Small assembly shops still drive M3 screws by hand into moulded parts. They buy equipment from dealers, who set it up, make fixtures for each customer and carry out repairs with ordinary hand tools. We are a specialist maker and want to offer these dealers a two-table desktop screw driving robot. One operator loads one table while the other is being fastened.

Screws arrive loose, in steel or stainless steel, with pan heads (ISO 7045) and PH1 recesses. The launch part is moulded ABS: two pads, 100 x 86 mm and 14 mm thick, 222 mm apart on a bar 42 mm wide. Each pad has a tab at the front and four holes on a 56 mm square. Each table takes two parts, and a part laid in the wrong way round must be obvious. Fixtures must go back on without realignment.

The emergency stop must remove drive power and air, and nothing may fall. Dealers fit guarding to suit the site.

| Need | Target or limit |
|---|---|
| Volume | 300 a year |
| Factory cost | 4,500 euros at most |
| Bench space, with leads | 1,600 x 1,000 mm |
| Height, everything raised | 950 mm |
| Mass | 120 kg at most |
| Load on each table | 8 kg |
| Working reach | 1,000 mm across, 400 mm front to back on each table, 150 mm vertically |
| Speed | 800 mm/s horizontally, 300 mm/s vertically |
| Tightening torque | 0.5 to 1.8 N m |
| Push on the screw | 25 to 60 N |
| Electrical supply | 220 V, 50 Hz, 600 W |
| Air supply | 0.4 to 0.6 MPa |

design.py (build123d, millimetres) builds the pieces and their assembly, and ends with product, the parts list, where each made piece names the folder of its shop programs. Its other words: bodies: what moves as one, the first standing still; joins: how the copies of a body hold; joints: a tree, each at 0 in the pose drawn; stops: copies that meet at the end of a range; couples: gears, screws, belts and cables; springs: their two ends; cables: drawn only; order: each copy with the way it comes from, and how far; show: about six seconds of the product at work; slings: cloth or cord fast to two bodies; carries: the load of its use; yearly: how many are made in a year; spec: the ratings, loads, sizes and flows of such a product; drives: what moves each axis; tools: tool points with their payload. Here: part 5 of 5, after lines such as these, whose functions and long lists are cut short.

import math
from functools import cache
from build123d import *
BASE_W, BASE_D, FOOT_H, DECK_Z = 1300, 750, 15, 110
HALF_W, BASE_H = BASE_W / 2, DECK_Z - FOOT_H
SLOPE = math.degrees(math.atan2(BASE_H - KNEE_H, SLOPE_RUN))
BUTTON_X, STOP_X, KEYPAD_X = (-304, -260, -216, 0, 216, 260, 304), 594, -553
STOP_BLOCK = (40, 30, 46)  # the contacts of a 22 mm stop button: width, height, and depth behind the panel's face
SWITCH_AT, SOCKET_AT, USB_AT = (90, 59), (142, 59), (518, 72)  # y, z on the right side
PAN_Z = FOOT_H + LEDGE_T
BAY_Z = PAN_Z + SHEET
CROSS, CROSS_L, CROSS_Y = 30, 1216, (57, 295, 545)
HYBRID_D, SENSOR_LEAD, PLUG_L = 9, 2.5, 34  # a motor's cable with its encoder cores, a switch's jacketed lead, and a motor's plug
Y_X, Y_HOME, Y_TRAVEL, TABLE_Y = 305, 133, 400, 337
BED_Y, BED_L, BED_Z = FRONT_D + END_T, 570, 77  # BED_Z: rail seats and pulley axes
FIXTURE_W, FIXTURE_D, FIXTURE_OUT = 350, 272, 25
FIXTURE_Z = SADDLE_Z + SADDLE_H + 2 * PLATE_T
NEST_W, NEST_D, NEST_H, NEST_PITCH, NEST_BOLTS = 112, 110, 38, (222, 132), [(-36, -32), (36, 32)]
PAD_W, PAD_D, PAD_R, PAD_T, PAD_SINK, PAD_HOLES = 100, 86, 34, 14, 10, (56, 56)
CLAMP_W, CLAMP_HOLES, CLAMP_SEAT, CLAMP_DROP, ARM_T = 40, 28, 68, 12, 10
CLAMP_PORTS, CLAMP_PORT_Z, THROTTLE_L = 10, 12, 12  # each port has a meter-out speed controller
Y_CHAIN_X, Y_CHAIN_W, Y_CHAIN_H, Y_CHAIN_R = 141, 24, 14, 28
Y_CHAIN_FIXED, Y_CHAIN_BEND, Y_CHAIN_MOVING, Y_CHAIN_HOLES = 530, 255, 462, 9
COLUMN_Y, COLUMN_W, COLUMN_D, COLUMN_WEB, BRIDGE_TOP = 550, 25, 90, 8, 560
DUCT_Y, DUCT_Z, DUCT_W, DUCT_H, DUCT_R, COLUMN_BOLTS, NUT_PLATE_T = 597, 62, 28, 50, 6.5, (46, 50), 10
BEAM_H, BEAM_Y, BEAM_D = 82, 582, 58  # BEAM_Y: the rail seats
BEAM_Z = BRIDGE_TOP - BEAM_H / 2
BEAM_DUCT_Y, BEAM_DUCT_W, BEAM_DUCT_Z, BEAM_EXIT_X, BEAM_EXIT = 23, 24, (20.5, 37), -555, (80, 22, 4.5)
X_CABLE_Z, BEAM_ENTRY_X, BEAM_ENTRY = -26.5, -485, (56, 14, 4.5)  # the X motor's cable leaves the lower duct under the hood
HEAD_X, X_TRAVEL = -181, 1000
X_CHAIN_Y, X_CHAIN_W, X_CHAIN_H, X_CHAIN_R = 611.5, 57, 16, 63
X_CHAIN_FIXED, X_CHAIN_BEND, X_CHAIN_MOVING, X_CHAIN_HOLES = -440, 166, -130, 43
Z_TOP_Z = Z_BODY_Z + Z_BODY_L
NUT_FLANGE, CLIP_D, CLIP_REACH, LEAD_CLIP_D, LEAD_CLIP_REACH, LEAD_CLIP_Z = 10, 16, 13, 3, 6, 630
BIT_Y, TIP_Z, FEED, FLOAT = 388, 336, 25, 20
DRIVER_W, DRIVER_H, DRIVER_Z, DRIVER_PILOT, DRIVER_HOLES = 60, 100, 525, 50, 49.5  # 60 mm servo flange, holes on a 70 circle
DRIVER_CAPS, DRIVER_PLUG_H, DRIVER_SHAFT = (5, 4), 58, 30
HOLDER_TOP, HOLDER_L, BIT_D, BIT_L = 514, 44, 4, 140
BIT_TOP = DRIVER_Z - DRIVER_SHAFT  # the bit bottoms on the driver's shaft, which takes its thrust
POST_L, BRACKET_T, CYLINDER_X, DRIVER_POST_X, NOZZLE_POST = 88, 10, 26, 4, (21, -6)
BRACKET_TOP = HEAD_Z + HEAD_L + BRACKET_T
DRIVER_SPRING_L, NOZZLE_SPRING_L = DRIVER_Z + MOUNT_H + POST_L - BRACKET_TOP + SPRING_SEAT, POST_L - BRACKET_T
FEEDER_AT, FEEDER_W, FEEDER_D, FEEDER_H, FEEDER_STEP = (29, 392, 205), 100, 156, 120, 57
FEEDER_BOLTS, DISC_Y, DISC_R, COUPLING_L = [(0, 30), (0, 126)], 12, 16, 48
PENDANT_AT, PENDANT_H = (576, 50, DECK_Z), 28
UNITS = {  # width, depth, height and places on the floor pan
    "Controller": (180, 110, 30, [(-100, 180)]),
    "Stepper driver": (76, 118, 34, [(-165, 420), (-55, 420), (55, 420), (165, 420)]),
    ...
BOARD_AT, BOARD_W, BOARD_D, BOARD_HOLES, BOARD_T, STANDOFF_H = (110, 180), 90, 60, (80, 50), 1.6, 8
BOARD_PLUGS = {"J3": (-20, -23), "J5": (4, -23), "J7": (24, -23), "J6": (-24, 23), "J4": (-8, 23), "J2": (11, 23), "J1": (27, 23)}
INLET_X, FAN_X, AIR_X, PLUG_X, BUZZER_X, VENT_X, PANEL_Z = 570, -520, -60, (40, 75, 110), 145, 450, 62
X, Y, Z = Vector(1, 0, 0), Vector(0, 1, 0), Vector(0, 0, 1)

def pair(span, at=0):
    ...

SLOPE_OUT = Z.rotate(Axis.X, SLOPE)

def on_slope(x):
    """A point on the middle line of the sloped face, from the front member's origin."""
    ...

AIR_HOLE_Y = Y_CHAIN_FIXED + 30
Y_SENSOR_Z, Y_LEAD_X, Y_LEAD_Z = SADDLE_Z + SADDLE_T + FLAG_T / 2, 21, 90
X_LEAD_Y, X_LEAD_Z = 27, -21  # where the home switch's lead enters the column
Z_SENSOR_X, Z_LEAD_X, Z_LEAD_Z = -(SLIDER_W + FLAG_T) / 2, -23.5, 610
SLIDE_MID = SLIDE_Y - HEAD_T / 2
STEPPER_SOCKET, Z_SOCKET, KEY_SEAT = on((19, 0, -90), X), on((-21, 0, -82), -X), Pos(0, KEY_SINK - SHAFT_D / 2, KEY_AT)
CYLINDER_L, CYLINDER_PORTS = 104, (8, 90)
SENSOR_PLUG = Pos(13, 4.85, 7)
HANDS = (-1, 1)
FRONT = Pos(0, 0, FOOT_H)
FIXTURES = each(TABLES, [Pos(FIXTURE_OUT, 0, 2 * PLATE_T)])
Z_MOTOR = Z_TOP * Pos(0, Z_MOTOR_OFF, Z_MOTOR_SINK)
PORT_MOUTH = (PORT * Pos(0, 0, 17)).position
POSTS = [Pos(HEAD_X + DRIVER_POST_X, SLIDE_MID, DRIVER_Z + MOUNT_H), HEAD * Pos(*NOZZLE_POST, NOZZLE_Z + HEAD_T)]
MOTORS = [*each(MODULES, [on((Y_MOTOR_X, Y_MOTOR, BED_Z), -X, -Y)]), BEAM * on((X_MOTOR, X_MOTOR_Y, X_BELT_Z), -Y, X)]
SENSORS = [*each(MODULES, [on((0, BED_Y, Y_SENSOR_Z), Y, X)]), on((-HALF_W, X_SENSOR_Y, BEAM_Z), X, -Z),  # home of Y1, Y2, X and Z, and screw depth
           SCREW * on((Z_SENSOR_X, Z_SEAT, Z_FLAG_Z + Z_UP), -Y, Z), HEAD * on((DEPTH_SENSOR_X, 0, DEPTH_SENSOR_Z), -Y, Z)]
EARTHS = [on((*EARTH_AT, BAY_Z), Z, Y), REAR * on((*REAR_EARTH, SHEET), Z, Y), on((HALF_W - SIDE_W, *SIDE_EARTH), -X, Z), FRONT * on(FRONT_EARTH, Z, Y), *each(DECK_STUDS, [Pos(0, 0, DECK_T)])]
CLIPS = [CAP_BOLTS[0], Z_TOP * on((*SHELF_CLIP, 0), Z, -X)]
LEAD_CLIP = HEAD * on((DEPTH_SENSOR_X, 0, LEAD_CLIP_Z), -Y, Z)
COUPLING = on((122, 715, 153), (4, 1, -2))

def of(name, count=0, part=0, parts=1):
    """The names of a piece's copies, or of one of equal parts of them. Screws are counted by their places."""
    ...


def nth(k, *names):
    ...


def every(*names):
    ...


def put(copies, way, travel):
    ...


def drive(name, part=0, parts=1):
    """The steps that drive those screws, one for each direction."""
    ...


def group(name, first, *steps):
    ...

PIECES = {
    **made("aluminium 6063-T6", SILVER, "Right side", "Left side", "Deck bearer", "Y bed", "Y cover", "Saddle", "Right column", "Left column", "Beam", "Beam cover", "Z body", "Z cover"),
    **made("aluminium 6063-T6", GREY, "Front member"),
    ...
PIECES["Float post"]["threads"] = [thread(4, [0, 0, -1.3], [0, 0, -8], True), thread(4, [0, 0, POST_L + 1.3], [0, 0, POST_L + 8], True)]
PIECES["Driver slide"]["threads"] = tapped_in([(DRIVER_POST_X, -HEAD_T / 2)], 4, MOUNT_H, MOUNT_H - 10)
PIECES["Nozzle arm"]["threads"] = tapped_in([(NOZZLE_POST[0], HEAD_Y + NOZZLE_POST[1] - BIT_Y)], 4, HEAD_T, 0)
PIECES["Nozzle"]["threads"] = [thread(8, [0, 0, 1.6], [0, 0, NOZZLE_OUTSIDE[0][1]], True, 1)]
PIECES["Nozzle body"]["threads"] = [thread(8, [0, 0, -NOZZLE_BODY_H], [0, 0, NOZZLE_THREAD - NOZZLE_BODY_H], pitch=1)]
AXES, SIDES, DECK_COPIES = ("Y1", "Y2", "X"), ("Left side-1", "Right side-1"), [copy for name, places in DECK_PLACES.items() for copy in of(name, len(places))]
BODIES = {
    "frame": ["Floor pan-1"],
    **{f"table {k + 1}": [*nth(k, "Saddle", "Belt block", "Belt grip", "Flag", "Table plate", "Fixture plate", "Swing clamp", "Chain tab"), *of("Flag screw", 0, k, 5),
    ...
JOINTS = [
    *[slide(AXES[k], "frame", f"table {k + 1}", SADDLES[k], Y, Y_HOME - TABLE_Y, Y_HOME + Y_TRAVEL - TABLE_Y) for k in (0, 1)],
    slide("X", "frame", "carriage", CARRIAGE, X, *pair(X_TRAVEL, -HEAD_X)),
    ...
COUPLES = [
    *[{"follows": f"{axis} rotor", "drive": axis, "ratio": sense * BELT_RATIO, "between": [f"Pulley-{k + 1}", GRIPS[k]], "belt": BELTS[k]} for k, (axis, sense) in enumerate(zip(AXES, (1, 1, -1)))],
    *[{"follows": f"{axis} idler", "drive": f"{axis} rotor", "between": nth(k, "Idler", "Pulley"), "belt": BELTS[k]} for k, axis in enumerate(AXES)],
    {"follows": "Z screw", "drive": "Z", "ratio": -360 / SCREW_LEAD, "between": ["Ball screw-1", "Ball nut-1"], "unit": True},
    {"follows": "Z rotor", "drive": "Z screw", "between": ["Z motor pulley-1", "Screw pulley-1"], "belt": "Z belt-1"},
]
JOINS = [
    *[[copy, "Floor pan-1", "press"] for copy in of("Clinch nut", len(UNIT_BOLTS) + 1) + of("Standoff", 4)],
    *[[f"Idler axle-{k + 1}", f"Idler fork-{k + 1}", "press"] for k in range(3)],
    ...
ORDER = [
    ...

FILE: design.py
    put("@Z slide", Z, 110),

    group("yoke", "Z yoke-1", put(every("Ball screw", "Ball nut"), -Z, 130), *drive("Ball nut screw")),
    put("@yoke", -Y, 60), *drive("Yoke screw"), put("Z cover-1", -Y, 40),
    group("foot", "Z foot-1", put(every("Foot inner ring", "Foot outer ring"), Z, 10), put("Z buffer-1", Z, 10)),
    put("@foot", -Z, 30), *drive("Z foot screw"), *drive("Z cover foot screw"),
    group("top", "Z top-1", put(every("Z motor", "Z rotor"), -Z, 45), *drive("Z motor screw"), put("Z buffer-2", -Z, 10), put("Chain shelf-1", -Z, 90), *drive("Shelf screw")),
    put("@top", Z, 130), *drive("Z top screw"), *drive("Z cover top screw"), *[put(nth(k, "Thrust inner ring", "Thrust outer ring"), Z, 50) for k in (0, 1)],
    put("Locknut-1", Z, 30), put("Bearing retainer-1", Z, 30), *drive("Retainer screw"),
    group("Z pulleys", "Z belt-1", {"put": ["Screw pulley-1"], "path": [Y * 30, Z * 30]}, {"put": ["Z motor pulley-1"], "path": [Y * -30, Z * 30]}),
    put("@Z pulleys", Z, 30), *drive("Z pulley screw"), put("Z cap-1", Z, 60), put("Cable clip-1", -X, 10), *drive("Cap screw"), put("Cable clip-2", Z, 10), *drive("Shelf clip screw"),
    group("nozzle", "Nozzle body-1", put("Bit bush-1", Z, 5), put("Nozzle-1", -Z, 10), put("Vacuum fitting-1", -X, 10), put("Nozzle arm-1", Z, 10), *drive("Nozzle body screw"),
          put("Nozzle slide-1", Z, 10), *drive("Nozzle arm screw"), put("Head block-1", Y, 20), *drive("Nozzle block screw"), put("Float post-2", Z, 12), put("Nozzle spring-1", Z, 100)),
    group("driver", "Driver slide-1", put(of("Shelf dowel", 2), -Z, 10), put("Driver shelf-1", -Z, 10), *drive("Driver shelf screw"), put(["Head block-2", "Head block-3"], Y, 20), *drive("Driver block screw"),
          put("Flag-5", -X, 10), *drive("Flag screw", 4, 5), put(every("Driver", "Driver case", "Driver plug", "Driver rotor"), Z, 140), *drive("Driver screw"), put("Bit holder-1", -Z, 25), *drive("Holder screw"),
          put("Bit-1", -Z, 30), *drive("Bit screw")),
    group("head", "Head plate-1", put("Head rail-1", -Y, 20), *drive("Head rail screw"), put(["Sensor-5", "Float lug-1", "Lead clip-1"], -Y, 20),
          *drive("Sensor screw", 4, 5), *drive("Lug screw"), *drive("Lead clip screw"),
          put("@nozzle", -Z, 90), put("Post washer-1", Z, 12), put("Post nut-2", Z, 12), put("@driver", Z, 300), put("Cylinder bracket-1", Z, 20), *drive("Bracket screw"),
          put("Float post-1", Z, 40), put("Driver spring-1", Z, 75), put("Wide washer-1", Z, 12), put("Post nut-1", Z, 12), put(every("Feed cylinder", "Feed rod") + of("Speed controller", 2), Z, 80)),
    put("@head", -Y, 30), *drive("Head screw"),
    {"put": ["X drag chain-1", *of("Y drag chain", 2)], "in_place": "threaded"}, *drive("X chain screw"), *drive("Y chain screw"),
    put(every("Pendant", "Pendant keys", "Pendant display"), Z, 30), put("Pendant plug-1", X, 15), put(of("Thumb screw", 2), X, 20),
    put([*of("Ferrite", 2), "Lead coupling-1"], Z, 20), {"put": of("Workpiece", 4), "path": [Z * 80, Y * -500]},
]


def lead(d, finish, *way):
    """A cable along corner points, bent at 3.5 diameters where there is room. A body's name hands the points after it to that body."""
    body, points = "frame", []
    for item in way:
        if isinstance(item, str):
            body = item
        else:
            points.append((body, Vector(*tuple(item)[:3]), tuple(item)[3:] or (3.5 * d,)))
    legs = [b[1] - a[1] for a, b in zip(points, points[1:])]
    backs = [0, *[max(1, p[2][0] * math.tan(math.radians(a.get_angle(b)) / 2)) for p, a, b in zip(points[1:], legs, legs[1:])], 0]
    through = []
    for (first, a, _), (second, b, _), leg, out, into in zip(points, points[1:], legs, backs, backs[1:]):
        heading = leg.normalized()
        if out + into > leg.length - 1:
            through.append([first, a + leg * (out / (out + into)), heading])
        else:
            through += [[first, a + heading * out, heading], [second, b - heading * into, heading]]
    return {"d": d, "finish": finish, "through": through}


def cores(d, *way):
    """The two cores of a button, buzzer or fan, side by side."""
    def shifted(item, by):
        return item if isinstance(item, str) else (*[v + by for v in tuple(item)[:3]], *tuple(item)[3:])
    return [lead(d, finish, *[shifted(item, (k - 0.5) * 0.72 * d) for item in way]) for k, finish in enumerate(CORE_COLOURS)]


def terminal(name, end, x, k=0, straight=21):
    """A terminal on the front (-1) or rear (1) of a unit, and the point before it where its cable turns."""
    at, half = UNITS[name][3][k], UNITS[name][1] / 2
    return [(at[0] + x, at[1] + end * (half + out), BAY_Z + 14) for out in (straight, 0)]


def leaves(*place):
    return terminal(*place)[::-1]


def over(k, x, way=-1, z=68):
    """Across a cross member, toward the front (-1) or the rear (1)."""
    return [(x, CROSS_Y[k] - way * 18, z), (x, CROSS_Y[k] + way * 18, z)]


def to_controller(slot, z=72):
    x = -82 + 9 * slot
    return [*over(1, UNITS["Controller"][3][0][0] + x, z=z), *terminal("Controller", 1, x)]


def plug(name):
    """Down into a socket of the stop board."""
    return [(BOARD_AT[0] + BOARD_PLUGS[name][0], BOARD_AT[1] + BOARD_PLUGS[name][1], z) for z in (66, PAN_Z + STANDOFF_H + BOARD_T)]


def mouth(place, out=0):
    return (place * Pos(0, 0, out)).position


def up_column(lane, inset):
    """From the base into the left column. The leads bend about one centre, the thin ones inset from the thick."""
    return [(-590, DUCT_Y + lane, RISER_Z + inset), (inset - RISER_X, DUCT_Y + lane, RISER_Z + inset, HYBRID_R - inset), (inset - RISER_X, DUCT_Y + lane, 130)]


def to_carriage(lane, inset, rise, link):
    """On up the column, along the beam's duct, out at its top (rise: x, lane and height of the hump) and through the drag chain."""
    x, z, duct, y, low = inset - RISER_X, DUCT_TOP - inset, BEAM_Y + BEAM_DUCT_Y, X_CHAIN_Y + link, BRIDGE_TOP + X_CHAIN_H / 2
    far, end, out, run = X_CHAIN_BEND + X_CHAIN_R, HEAD_X + X_CHAIN_MOVING, BEAM_EXIT_X + rise[0], DUCT_TOP - (8 if inset else 1)
    return [*up_column(lane, inset), (x, duct + lane, 470), (x, duct + lane, z, HYBRID_R - inset), (-630, duct + lane, z), (-605, duct + (lane + rise[1]) / 2, run), (out, duct + rise[1], run),
            (out + 1.2 * (low + rise[2] - run), duct + rise[1], low + rise[2]), (X_CHAIN_FIXED - 20 - 40 * (inset > 0), y, low), (far, y, low, X_CHAIN_R),
            "carriage", (far, y, low + 2 * X_CHAIN_R + 6, X_CHAIN_R), (end + 20, y, Z_TOP_Z + 14), (end - 20, y, Z_TOP_Z + 13)]


def past_chain(link):
    """The corner where a lead turns forward after the chain's moving end; the rear ones go round the front ones."""
    return Vector(HEAD_X + X_CHAIN_MOVING - 52 - link, X_CHAIN_Y + link, Z_TOP_Z + 13)


def through_clips(link, u, v):
    """From the chain's end round and back through the clip on its shelf, then forward through the one on the Z cap."""
    front, rear = ((clip * Pos(0, CLIP_REACH + along, CLIP_D / 2 + 1 + out)).position for clip, (along, out) in zip(CLIPS, ((v, u), (u, v))))
    turn = past_chain(link)
    r = (turn.Y - rear.Y) / 2
    return [(*turn, r), (turn.X, rear.Y, rear.Z, r), (front.X, rear.Y, rear.Z), front + Y * 15, front - Y * 32]


def clamp_air(k, side):
    """From the valves, up through the deck and the drag chain, round the rear nests and in from the outer side."""
    hand, low = HANDS[k], DECK_Z + Y_CHAIN_H / 2
    x, high, port = hand * (Y_CHAIN_X + 3 * side), low + 2 * Y_CHAIN_R, FIXTURE_Z + CLAMP_PORT_Z
    lane, fitting, rear = hand * (Y_X + FIXTURE_OUT + FIXTURE_W / 2 + 6 - 2.2 * side), hand * (Y_X + FIXTURE_OUT + CLAMP_W / 2 + THROTTLE_L), 486 - 2.2 * side
    return lead(4, HOSE, *leaves("Valve block", 1, 18 * hand + 4 * side), (x, 700, 88), (x, AIR_HOLE_Y, 88), (x, AIR_HOLE_Y, low), (x, Y_CHAIN_BEND - Y_CHAIN_R, low, Y_CHAIN_R),
                f"table {k + 1}", (x, Y_CHAIN_BEND - Y_CHAIN_R, high, Y_CHAIN_R), (x, Y_CHAIN_MOVING - 20, high + 5), (x, rear, port - 2), (lane, rear, port),
                *[(at, TABLE_Y + side * CLAMP_PORTS / 2, port) for at in (lane, fitting)])


def earth(k, *way):
    """From a way of the earth bar to a lug."""
    (x, y), top = UNITS["Earth bar"][3][0], BAY_Z + UNITS["Earth bar"][2]
    x += 6 * EARTH_WAYS[k]
    return lead(3, EARTH_WIRE, (x, y, top), (x, y, top + 14 + 3 * k), *way, *[(EARTHS[k] * Pos(0, out, 2)).position for out in (40, 16)])


def behind(x, depth, down):
    """A point behind the sloped face."""
    return FRONT.position + on_slope(x) - SLOPE_OUT * depth - Y.rotate(Axis.X, SLOPE) * down


def from_front(slot, y, z):
    """Along the inside of the front member and over the first cross member to the controller."""
    x = UNITS["Controller"][3][0][0] - 80 + 12 * slot
    return [(x, y, z), (x, 78, z), *terminal("Controller", -1, -80 + 12 * slot)]


# Rails
#   220 V, 2.7 A at the limit of 600 W: inlet with its 6.3 A fuse, power switch, then the logic supply and contactor 1, which feeds the motor supply. Mains stays in the base.
#     From the earth bar, the floor pan, rear panel, right side, front member and all five decks each have a wire on a screw or stud of their own.
#   48 V, 7.3 A: motor supply, contactor 2, then the four stepper drivers (7 A peak each) and the spindle drive, 1.5 mm2. The brake chopper holds it under 52 V.
#   24 V, 4.2 A: logic supply to the stop board, and from there to the safety relay (J2), controller (J5) and fan (J7). The controller feeds sensors and pendant.
#   SAFE, 24 V, 1.3 A: from the safety relay through the stop board to the presenter (J3), the dump valve and the valves' common (J4), and the Z brake (J6).
# Stop
#   The stop button's two contacts are the safety relay's two channels. It drops both contactors and SAFE: all nine drives lose their power, the air is
#   exhausted, the clamps go limp, the spring lifts the bit and the brake holds Z. It resets only as the middle button is let go, with both mirror contacts shut.
# Loads
#   Y1, X, Z and Y2 motors: stepper drivers 1 to 4. Screwdriver: spindle drive. Each has one hybrid cable of 4 x 0.75 mm2 and three screened pairs; Z's has the brake's pair too.
#   Presenter: four cores, for SAFE, 0 V, screw ready and index; the stop board passes the last two to the controller.
#   Home and depth switches, start buttons, keypad, vacuum switch, the valves' low sides, buzzer, USB, pendant and two spare round plugs: one lead each to the controller.
# Air
#   0.5 MPa: regulator, dump valve, valve block. The feed's down stroke has 0.3 MPa: 54 N, and 15 of weight, less 27 of spring, leave 42 N on the screw.
#   The clamps' speed controllers throttle the exhaust, and are set and locked at 0.3 s a swing.
HYBRID_R, RISER_X, RISER_Z, DUCT_TOP = 3 * HYBRID_D, HALF_W + 16.6, 44, BEAM_Z + BEAM_DUCT_Z[1] - 4.6
EARTH_WIRE, EARTH_WAYS = "#7fae2a plastic", (4, 3, 2, 1, -3, -4, -1, -5, 0)
MOTOR_PLUGS, SENSOR_PLUGS = [mouth(motor * STEPPER_SOCKET, PLUG_L) for motor in MOTORS], [mouth(sensor * SENSOR_PLUG) for sensor in SENSORS]
Z_PLUG, LOWER_DUCT = mouth(Z_MOTOR * Z_SOCKET, PLUG_L), (BEAM_Y + BEAM_DUCT_Y, BEAM_Z + X_CABLE_Z)
CORD, WIRE, HOSE, CLEAR_HOSE = "black rubber", "grey plastic", "black plastic", "#e4e6e2 plastic"
CORE_COLOURS = ("black plastic", "#5a3420 plastic")
CABLES = [
    # mains and earth
    lead(6, CORD, (INLET_X + 6, BASE_D - 36, PANEL_Z), (INLET_X + 6, 690, PANEL_Z), (598, 650, 88), (598, 150, 88), (598, 96, 64), (HALF_W - 28, 96, 64)),
    lead(6, CORD, (HALF_W - 28, 82, 54), (590, 82, 54), (560, 82, 40), terminal("Logic supply", -1, 32)[1]),
    lead(6, CORD, (HALF_W - 28, 90, 55), (588, 90, 55), (588, 150, 72), (588, 560, 72), (560, 590, 60), *terminal("Contactor", -1, 14)),
    lead(6, CORD, *leaves("Contactor", -1, 2), (547, 596, 58), *over(2, 547), *terminal("Motor supply", 1, 19)),
    lead(3, EARTH_WIRE, (INLET_X, BASE_D - 36, PANEL_Z - 6), (INLET_X, 703, PANEL_Z - 6), (220, 703, 61), (220, 703, BAY_Z + UNITS["Earth bar"][2])),
    earth(0, (260, 720, 50)), earth(1, (260, 725, 67)), earth(2, (250, 706, 70), (520, 706, 94), (604, 706, 94), (604, 480, 96)),
    earth(3, *over(2, 216, z=73), *over(1, 216, z=73), (216, 40, 60), (216, 20, 30), (290, 20, 22)),
    earth(4), earth(5, (-240, 722, 90)), earth(6, (250, 722, 86)), earth(7, (-240, 716, 94), (-440, 716, 94)), earth(8, (250, 716, 92), (440, 716, 92)),
    # 48 V
    lead(5, CORD, *leaves("Motor supply", 1, -30), *over(2, 496, 1), (494, 596, 58), *terminal("Contactor", -1, 14, 1)),
    lead(5, CORD, *leaves("Contactor", -1, 4, 1), (484, 596, 58), *over(2, 484, z=62), (482, 508, 44), (440, 500, 40), (440, 330, 40), (193, 330, 40), terminal("Stepper driver", -1, 28, 3)[1]),
    *[lead(5, CORD, *leaves("Stepper driver", -1, -28, k + 1), *terminal("Stepper driver", -1, 28, k)) for k in range(3)],
    lead(5, CORD, *leaves("Stepper driver", -1, -28), *terminal("Brake chopper", -1, 5, 0, 25)),
    lead(5, CORD, *leaves("Brake chopper", -1, -5, 0, 41), *terminal("Spindle drive", -1, 30)),
    # 24 V and the stop circuit
    lead(4, CORD, *leaves("Logic supply", 1, -30), (200, 265, 40), *plug("J1")),
    lead(5, CORD, *leaves("Safety relay", 1, 40), (-210, 264, 50), (-190, 264, 76), (90, 250, 76), *plug("J2")),
    lead(5, WIRE, behind(STOP_X - STOP_BLOCK[0] / 2, 38, 0), behind(STOP_X - 50, 38, 0), (500, 22, 42), (-400, 22, 42), (-490, 22, 64), (-490, 90, 64), *terminal("Safety relay", -1, 22)),
    *cores(1.3, behind(0, 22, 6), behind(0, 22, 26), (-500, 15, 55), (-500, 40, 64), (-500, 90, 64), *terminal("Safety relay", -1, 12)),
    *[lead(5, WIRE, *leaves("Safety relay", 1, -50 + 7 * k), *over(1, -596 + 6 * k, 1), *over(2, -596 + 6 * k, 1), (-596 + 6 * k, 590 - 6 * k, 66), (-520, 574 - 6 * k, 30), (430, 574 - 6 * k, 30),
           (UNITS["Contactor"][3][k][0] - 12, 574 - 6 * k, 30), (UNITS["Contactor"][3][k][0] - 12, 606, 30), *terminal("Contactor", -1, -12, k, 12)) for k in (0, 1)],
    lead(5, WIRE, *leaves("Controller", -1, 80), (40, 104, 40), *plug("J5")),
    lead(4, WIRE, *leaves("Dump valve", -1, 12), (72, 580, 68), *over(2, 90, z=72), *over(1, 102, z=72), *plug("J4")),
    lead(2.5, WIRE, *leaves("Dump valve", -1, -12, 0, 10), *terminal("Valve block", -1, 39, 0, 10)),
    lead(4, WIRE, (PLUG_X[0], BASE_D - 12, PANEL_Z), (PLUG_X[0], 722, PANEL_Z), (30, 690, 92), (20, 220, 92), *plug("J3")),
    *cores(1.3, *plug("J6")[::-1], *over(1, 108, 1), (108, 505, 60), *terminal("Stepper driver", 1, 14, 2)),
    *cores(1.6, (FAN_X + 30, 738, 60), (-400, 738, 60), (-380, 728, 78), (128, 716, 80), *over(1, 134, z=80), *plug("J7")),
    # signals in the base
    *[lead(4, WIRE, *leaves("Stepper driver", -1, 0, k), (UNITS["Stepper driver"][3][k][0], 330, 64), *to_controller(slot, 64)) for k, slot in enumerate((2, 14, 17, 18))],
    lead(4, WIRE, *leaves("Spindle drive", -1, 10, 0, 28), (-225, 317, 40), *to_controller(0, 64)),
    *[core for k, x in enumerate(x for x in BUTTON_X if x) for at in [behind(x, 22, 16 + 2.6 * (k % 3))] for core in cores(1.3, behind(x, 22, 6), at, *from_front(k + 2, at.Y, at.Z + 1))],
    lead(3, WIRE, behind(KEYPAD_X, 0, 0), behind(KEYPAD_X, 14, 0), (KEYPAD_X + 40, 14, 62), *from_front(0, 14, 62)),
    *[lead(SENSOR_LEAD, WIRE, at, (x, at.Y, at.Z, 7.5), (x, at.Y, Y_LEAD_Z, 7.5), (x, 34, Y_LEAD_Z), *from_front(slot, 34, Y_LEAD_Z)) for at, x, slot in zip(SENSOR_PLUGS, pair(2 * Y_X, Y_LEAD_X), (1, 8))],
    lead(4, WIRE, (HALF_W - 8, *SOCKET_AT), (606, *SOCKET_AT), (600, 108, 33), (560, 100, 33), (20, 86, 33), *terminal("Controller", -1, 50)),
    lead(4, WIRE, (HALF_W - 28, *USB_AT), (520, *USB_AT), (485, 522, 50), (215, 522, 50), (190, 500, 84), *to_controller(16, 84)),
    lead(4, WIRE, *leaves("Valve block", -1, 12), *over(2, -40, z=80), *to_controller(12, 80)),
    lead(SENSOR_LEAD, WIRE, *leaves("Ejector", -1, 6, 0, 12), (-215, 618, 34), (-150, 590, 84), *to_controller(5, 84)),
    *[core for k, (x, depth) in enumerate(zip((*PLUG_X[1:], BUZZER_X), (12, 12, 28))) for core in cores(1.6, (x, BASE_D - depth, PANEL_Z), (x, 706, PANEL_Z), (x - 20, 680, 96), *to_controller(9 + k, 96))],
    # Y1, Y2 and X motors, the last by the right column and the beam's lower duct; the X home switch
    lead(HYBRID_D, CORD, MOTOR_PLUGS[0], (MOTOR_PLUGS[0].X, 535, BED_Z), *terminal("Stepper driver", 1, -28, 0)),
    lead(HYBRID_D, CORD, MOTOR_PLUGS[1], (MOTOR_PLUGS[1].X, 525, BED_Z), (MOTOR_PLUGS[1].X, 420, 36), (310, 420, 36), (240, 514, 40), *terminal("Stepper driver", 1, 0, 3, 35)),
    lead(HYBRID_D, CORD, *leaves("Stepper driver", 1, 0, 1, 14), *over(2, -55, 1, 64), (-55, DUCT_Y, 64), (120, DUCT_Y, 60), (200, DUCT_Y, RISER_Z), (RISER_X - 2, DUCT_Y, RISER_Z),
         (RISER_X - 2, *LOWER_DUCT, HYBRID_R), (BEAM_ENTRY_X + 10, *LOWER_DUCT), (BEAM_ENTRY_X + 10, 655, LOWER_DUCT[1] - 2), (BEAM_ENTRY_X + 10, MOTOR_PLUGS[2].Y, MOTOR_PLUGS[2].Z), MOTOR_PLUGS[2]),
    lead(SENSOR_LEAD, WIRE, SENSOR_PLUGS[2], *[(x, y, BEAM_Z + X_LEAD_Z, 7.5) for x, y in ((7 - HALF_W, SENSOR_PLUGS[2].Y), (7 - HALF_W, COLUMN_Y + X_LEAD_Y), (-RISER_X, COLUMN_Y + X_LEAD_Y))],
         (-RISER_X, COLUMN_Y + X_LEAD_Y, 200), (-RISER_X, DUCT_Y - 14, 110), (-RISER_X, DUCT_Y - 14, 74), (-640, DUCT_Y - 11, 74), (-560, DUCT_Y - 10, 74), (-490, 582, 50), (-215, 582, 50), (-180, 570, 72), *to_controller(1)),
    # through the X drag chain: screwdriver, Z motor, vacuum, two air lines, Z home and depth switches
    lead(HYBRID_D, CORD, *leaves("Spindle drive", 1, 10, 0, 13), *over(2, -520, 1, 64), (-520, DUCT_Y - 7.4, 56, HYBRID_R), *to_carriage(-7.4, 0, (-23, -5.2, 14), -1), *through_clips(-1, 3, 0),
         (HEAD_X - 26, 446, 735, 60), (HEAD_X - 16, 440, 812, HYBRID_R), (HEAD_X + 4, BIT_Y - 2, 812, HYBRID_R), "driver", (HEAD_X - 2, BIT_Y, 720, 200), (HEAD_X, BIT_Y, DRIVER_Z + DRIVER_H + DRIVER_PLUG_H)),
    lead(HYBRID_D, CORD, *leaves("Stepper driver", 1, 0, 2, 14), *over(2, 55, 1, 64), (55, DUCT_Y + 3, 76), (-90, DUCT_Y + 3, 76), (-170, DUCT_Y + 1.6, RISER_Z), *to_carriage(1.6, 0, (-23, 3.9, 14), 9),
         past_chain(9), (past_chain(9).X, Z_PLUG.Y, Z_PLUG.Z), Z_PLUG),
    lead(6, CLEAR_HOSE, *leaves("Ejector", -1, -2, 0, 24), *to_carriage(9, 2.5, (6, 6.6, 0), 21), (*past_chain(21), 40), (past_chain(21).X, 540, 655, 40), (HEAD_X - 70, 470, 646, 35), "nozzle", (HEAD_X - 200, 415, 615, 70),
         (HEAD_X - 212, 395, 485, 80), (HEAD_X - 60, BIT_Y, PORT_MOUTH.Z, 100), PORT_MOUTH),
    *[lead(4, HOSE, *source, *to_carriage(lane, 6.6, (14, lane + 2, 0), link), *through_clips(link, -3.6, v), (HEAD_X - 14 - 4 * v, 446 + 3 * v, 720),
           (HEAD_X + 5, SLIDE_MID + 26, top), (HEAD_X + CYLINDER_X + 15, SLIDE_MID + back, top), "head", *[(HEAD_X + CYLINDER_X + 15, SLIDE_MID, BRACKET_TOP + z + up) for up in (26, 14)])
      for source, lane, link, z, v, top, back in zip(([*leaves("Valve block", -1, -30, 0, 33), (-215, DUCT_Y - 9.6, 50.6)], leaves("Feed regulator", -1, 0, 0, 43)),
                                                     (-9.6, -5.4), (-15.5, -10.5), CYLINDER_PORTS, (-2.1, 2.1), (760, 795), (16, 2))],  # their loops pay out the Z stroke
    lead(SENSOR_LEAD, WIRE, *to_controller(3)[::-1], (-170, 570, 76), (-215, DUCT_Y + 2, 52), *to_carriage(2, 6.6, (14, 2.2, 0), 15.7), *[past_chain(15.7) + X * 34 - Z * down for down in (0, 28)], (HEAD_X - 45, 600, Z_LEAD_Z),
         (HEAD_X + Z_LEAD_X, 570, Z_LEAD_Z), (HEAD_X + Z_LEAD_X, SENSOR_PLUGS[3].Y - 1, Z_LEAD_Z, 7.5), SENSOR_PLUGS[3]),
    lead(SENSOR_LEAD, CORD, *to_controller(4)[::-1], (-160, 570, 80), (-215, DUCT_Y - 1.8, 51), *to_carriage(-1.8, 6.6, (14, -0.3, 0), -7), *through_clips(-7, -0.6, -5), (HEAD_X - 50, 450, 730), "head",
         *[mouth(LEAD_CLIP * Pos(up, LEAD_CLIP_REACH, 0), out) for up, out in ((100, 12), (20, 2.5), (-12, 2.5))], SENSOR_PLUGS[4] + Z * 20, SENSOR_PLUGS[4]),
    # air
    lead(8, HOSE, (AIR_X, BASE_D - 16, PANEL_Z), (AIR_X, 707, PANEL_Z, 26), (60, 707, 40, 26), terminal("Dump valve", 1, 0)[1]),
    lead(8, HOSE, *leaves("Dump valve", -1, 0, 0, 30), *terminal("Valve block", -1, 28, 0, 30)),
    lead(6, HOSE, *leaves("Valve block", 1, -31, 0, 32), *terminal("Ejector", 1, 0, 0, 22)),
    lead(4, HOSE, *leaves("Valve block", 1, -38, 0, 24), *terminal("Feed regulator", 1, 0, 0, 19)),
    *[clamp_air(k, side) for k in (0, 1) for side in HANDS],
    # outside: the presenter's lead and the pendant's
    lead(4, CORD, (FEEDER_AT[0] + 30, FEEDER_AT[1] + FEEDER_D, 222), (FEEDER_AT[0] + 30, 580, 215), (25, 670, 145, 40), (150, 695, 160, 14), (45, 700, 182, 40), (-45, 704, 125, 12),
         mouth(COUPLING, -36), mouth(COUPLING, -COUPLING_L / 2)),
    lead(4, CORD, mouth(COUPLING, COUPLING_L / 2), mouth(COUPLING, 70), (190, 770, 114), (150, 815, PANEL_Z), (PLUG_X[0], 815, PANEL_Z), (PLUG_X[0], BASE_D + 34, PANEL_Z)),
    lead(5, CORD, (PENDANT_AT[0], PENDANT_AT[1] - 26, DECK_Z + 14), (PENDANT_AT[0], -16, DECK_Z + 14, 32), (PENDANT_AT[0], -16, 3), (650, -70, 3, 50), (722, -20, 8, 50),
         (722, SOCKET_AT[0], 8), (722, *SOCKET_AT), (HALF_W + 50, *SOCKET_AT)),
]

PICK_X, PICK_Z, LIFT_Z = FEEDER_AT[0] - HEAD_X, FEEDER_AT[2] + FEEDER_STEP + 5 - TIP_Z, -40
HOLE_X = Y_X + FIXTURE_OUT - (NEST_PITCH[0] + PAD_HOLES[0]) / 2
HOLE_Y = BIT_Y - TABLE_Y + (NEST_PITCH[1] - PAD_HOLES[1]) / 2
HOLE_Z = FIXTURE_Z + NEST_H - PAD_SINK + PAD_T - TIP_Z  # the nozzle lands on the pad
YIELD, RECESS_FLOOR = 4, 0.6  # how far the nozzle then floats; the height of the bit's tip in a seated M3 pan head
SEATED = {"Z": HOLE_Z - YIELD, "float": YIELD, "feed": TIP_Z + YIELD + RECESS_FLOOR - BIT_TOP + BIT_L}
SHOW = [
    {"move": {"X": PICK_X, "clamp 1": -90, "Y2": -110, "separator": 90}, "seconds": 0.7},
    {"move": {"Z": PICK_Z, "spindle": 180}, "seconds": 0.3},
    {"move": {"Z": LIFT_Z}, "seconds": 0.2},
    {"move": {"X": -HOLE_X - NEST_PITCH[0] - HEAD_X, "Y1": HOLE_Y, "separator": 180}, "seconds": 0.8},
    {"move": {"Z": HOLE_Z}, "seconds": 0.4},
    {"move": {**SEATED, "spindle": 1620}, "seconds": 0.4},
    {"move": {"Z": LIFT_Z, "feed": 0, "float": 0}, "seconds": 0.4},
    {"move": {"X": PICK_X, "clamp 2": -90, "Y1": -110}, "seconds": 0.8},
    {"move": {"Z": PICK_Z, "spindle": 1800}, "seconds": 0.2},
    {"move": {"Z": LIFT_Z}, "seconds": 0.2},
    {"move": {"X": HOLE_X - HEAD_X, "Y2": HOLE_Y, "clamp 1": 0, "separator": 270}, "seconds": 0.5},
    {"move": {"Z": HOLE_Z}, "seconds": 0.4},
    {"move": {**SEATED, "spindle": 3240}, "seconds": 0.4},
    {"move": {"Z": 0, "feed": 0, "float": 0}, "seconds": 0.5},
    {"move": {"X": 0, "Y1": 0, "Y2": 0, "clamp 2": 0}, "seconds": 0.7},
]

product = {
    "name": "Two-table desktop screw driving robot",
    "yearly": 300,
    "pieces": PIECES,
    "bodies": BODIES,
    "joins": JOINS,
    "joints": JOINTS,
    "couples": COUPLES,
    "stops": [{"joint": "float", "at": 0, "between": ["Post washer-1", "Float lug-1"]}, {"joint": "float", "at": FLOAT, "between": ["Nozzle arm-1", "Head rail-1"]}],
    "springs": [
        {"copy": "Driver spring-1", "from": ["head", POSTS[0].position + Z * (POST_L - DRIVER_SPRING_L)], "to": ["driver", POSTS[0].position + Z * POST_L]},
        {"copy": "Nozzle spring-1", "from": ["nozzle", POSTS[1].position], "to": ["head", POSTS[1].position + Z * NOZZLE_SPRING_L]},
    ],
    # A drag chain is a string of hinged links, drawn as one piece: it is fast to two bodies and folds between them
    "slings": [["X drag chain-1", "frame", "carriage"], ["Y drag chain-1", "frame", "table 1"], ["Y drag chain-2", "frame", "table 2"]],
    "drives": [  # steppers: about 45% of the holding torque is left at working speed
        *[{"joint": axis, "by": nth(k, "Stepper", "Stepper rotor"), "rated": 80, "peak": 170, "speed": 800} for k, axis in enumerate(AXES)],
        {"joint": "Z", "by": ["Z motor-1", "Z rotor-1"], "rated": 150, "peak": 380, "speed": 300, "brake": True},
        {"joint": "feed", "by": ["Feed cylinder-1", "Feed rod-1"], "rated": 90, "peak": 108, "speed": 200},  # 181 mm2 at 0.5 and 0.6 MPa; the feed regulator sets the down stroke lower
        {"joint": "spindle", "by": ["Driver-1", "Driver rotor-1"], "rated": 0.64, "peak": 1.8, "speed": 18000},
        {"joint": "separator", "by": ["Presenter-1", "Presenter disc-1"], "rated": 0.05, "peak": 0.1, "speed": 180},
        *[{"joint": f"clamp {k + 1}", "by": nth(k, "Swing clamp", "Clamp rod"), "rated": 1, "peak": 1.4, "speed": 360} for k in (0, 1)],
    ],
    "tools": [{"on": "Bit-1", "at": [HEAD_X, BIT_Y, BIT_TOP - BIT_L], "payload_kg": 0.01},
              *[{"on": f"Fixture plate-{k + 1}", "at": FIXTURES[k].position, "payload_kg": 8} for k in (0, 1)]],
    "carries": [{"on": [f"Fixture plate-{k + 1}"], "newtons": 80} for k in (0, 1)],
    "cables": CABLES,
    "order": ORDER,
    "show": SHOW,
    "spec": {"grams": 100000, "volts": 220, "watts": 600,
             "flows": [{"of": "air", "bar": 0.8, "in": [HEAD_X, BIT_Y, TIP_Z + 1], "out": PORT_MOUTH}]},  # the screw is held by a vacuum, down to 0.8 bar under the air outside
}
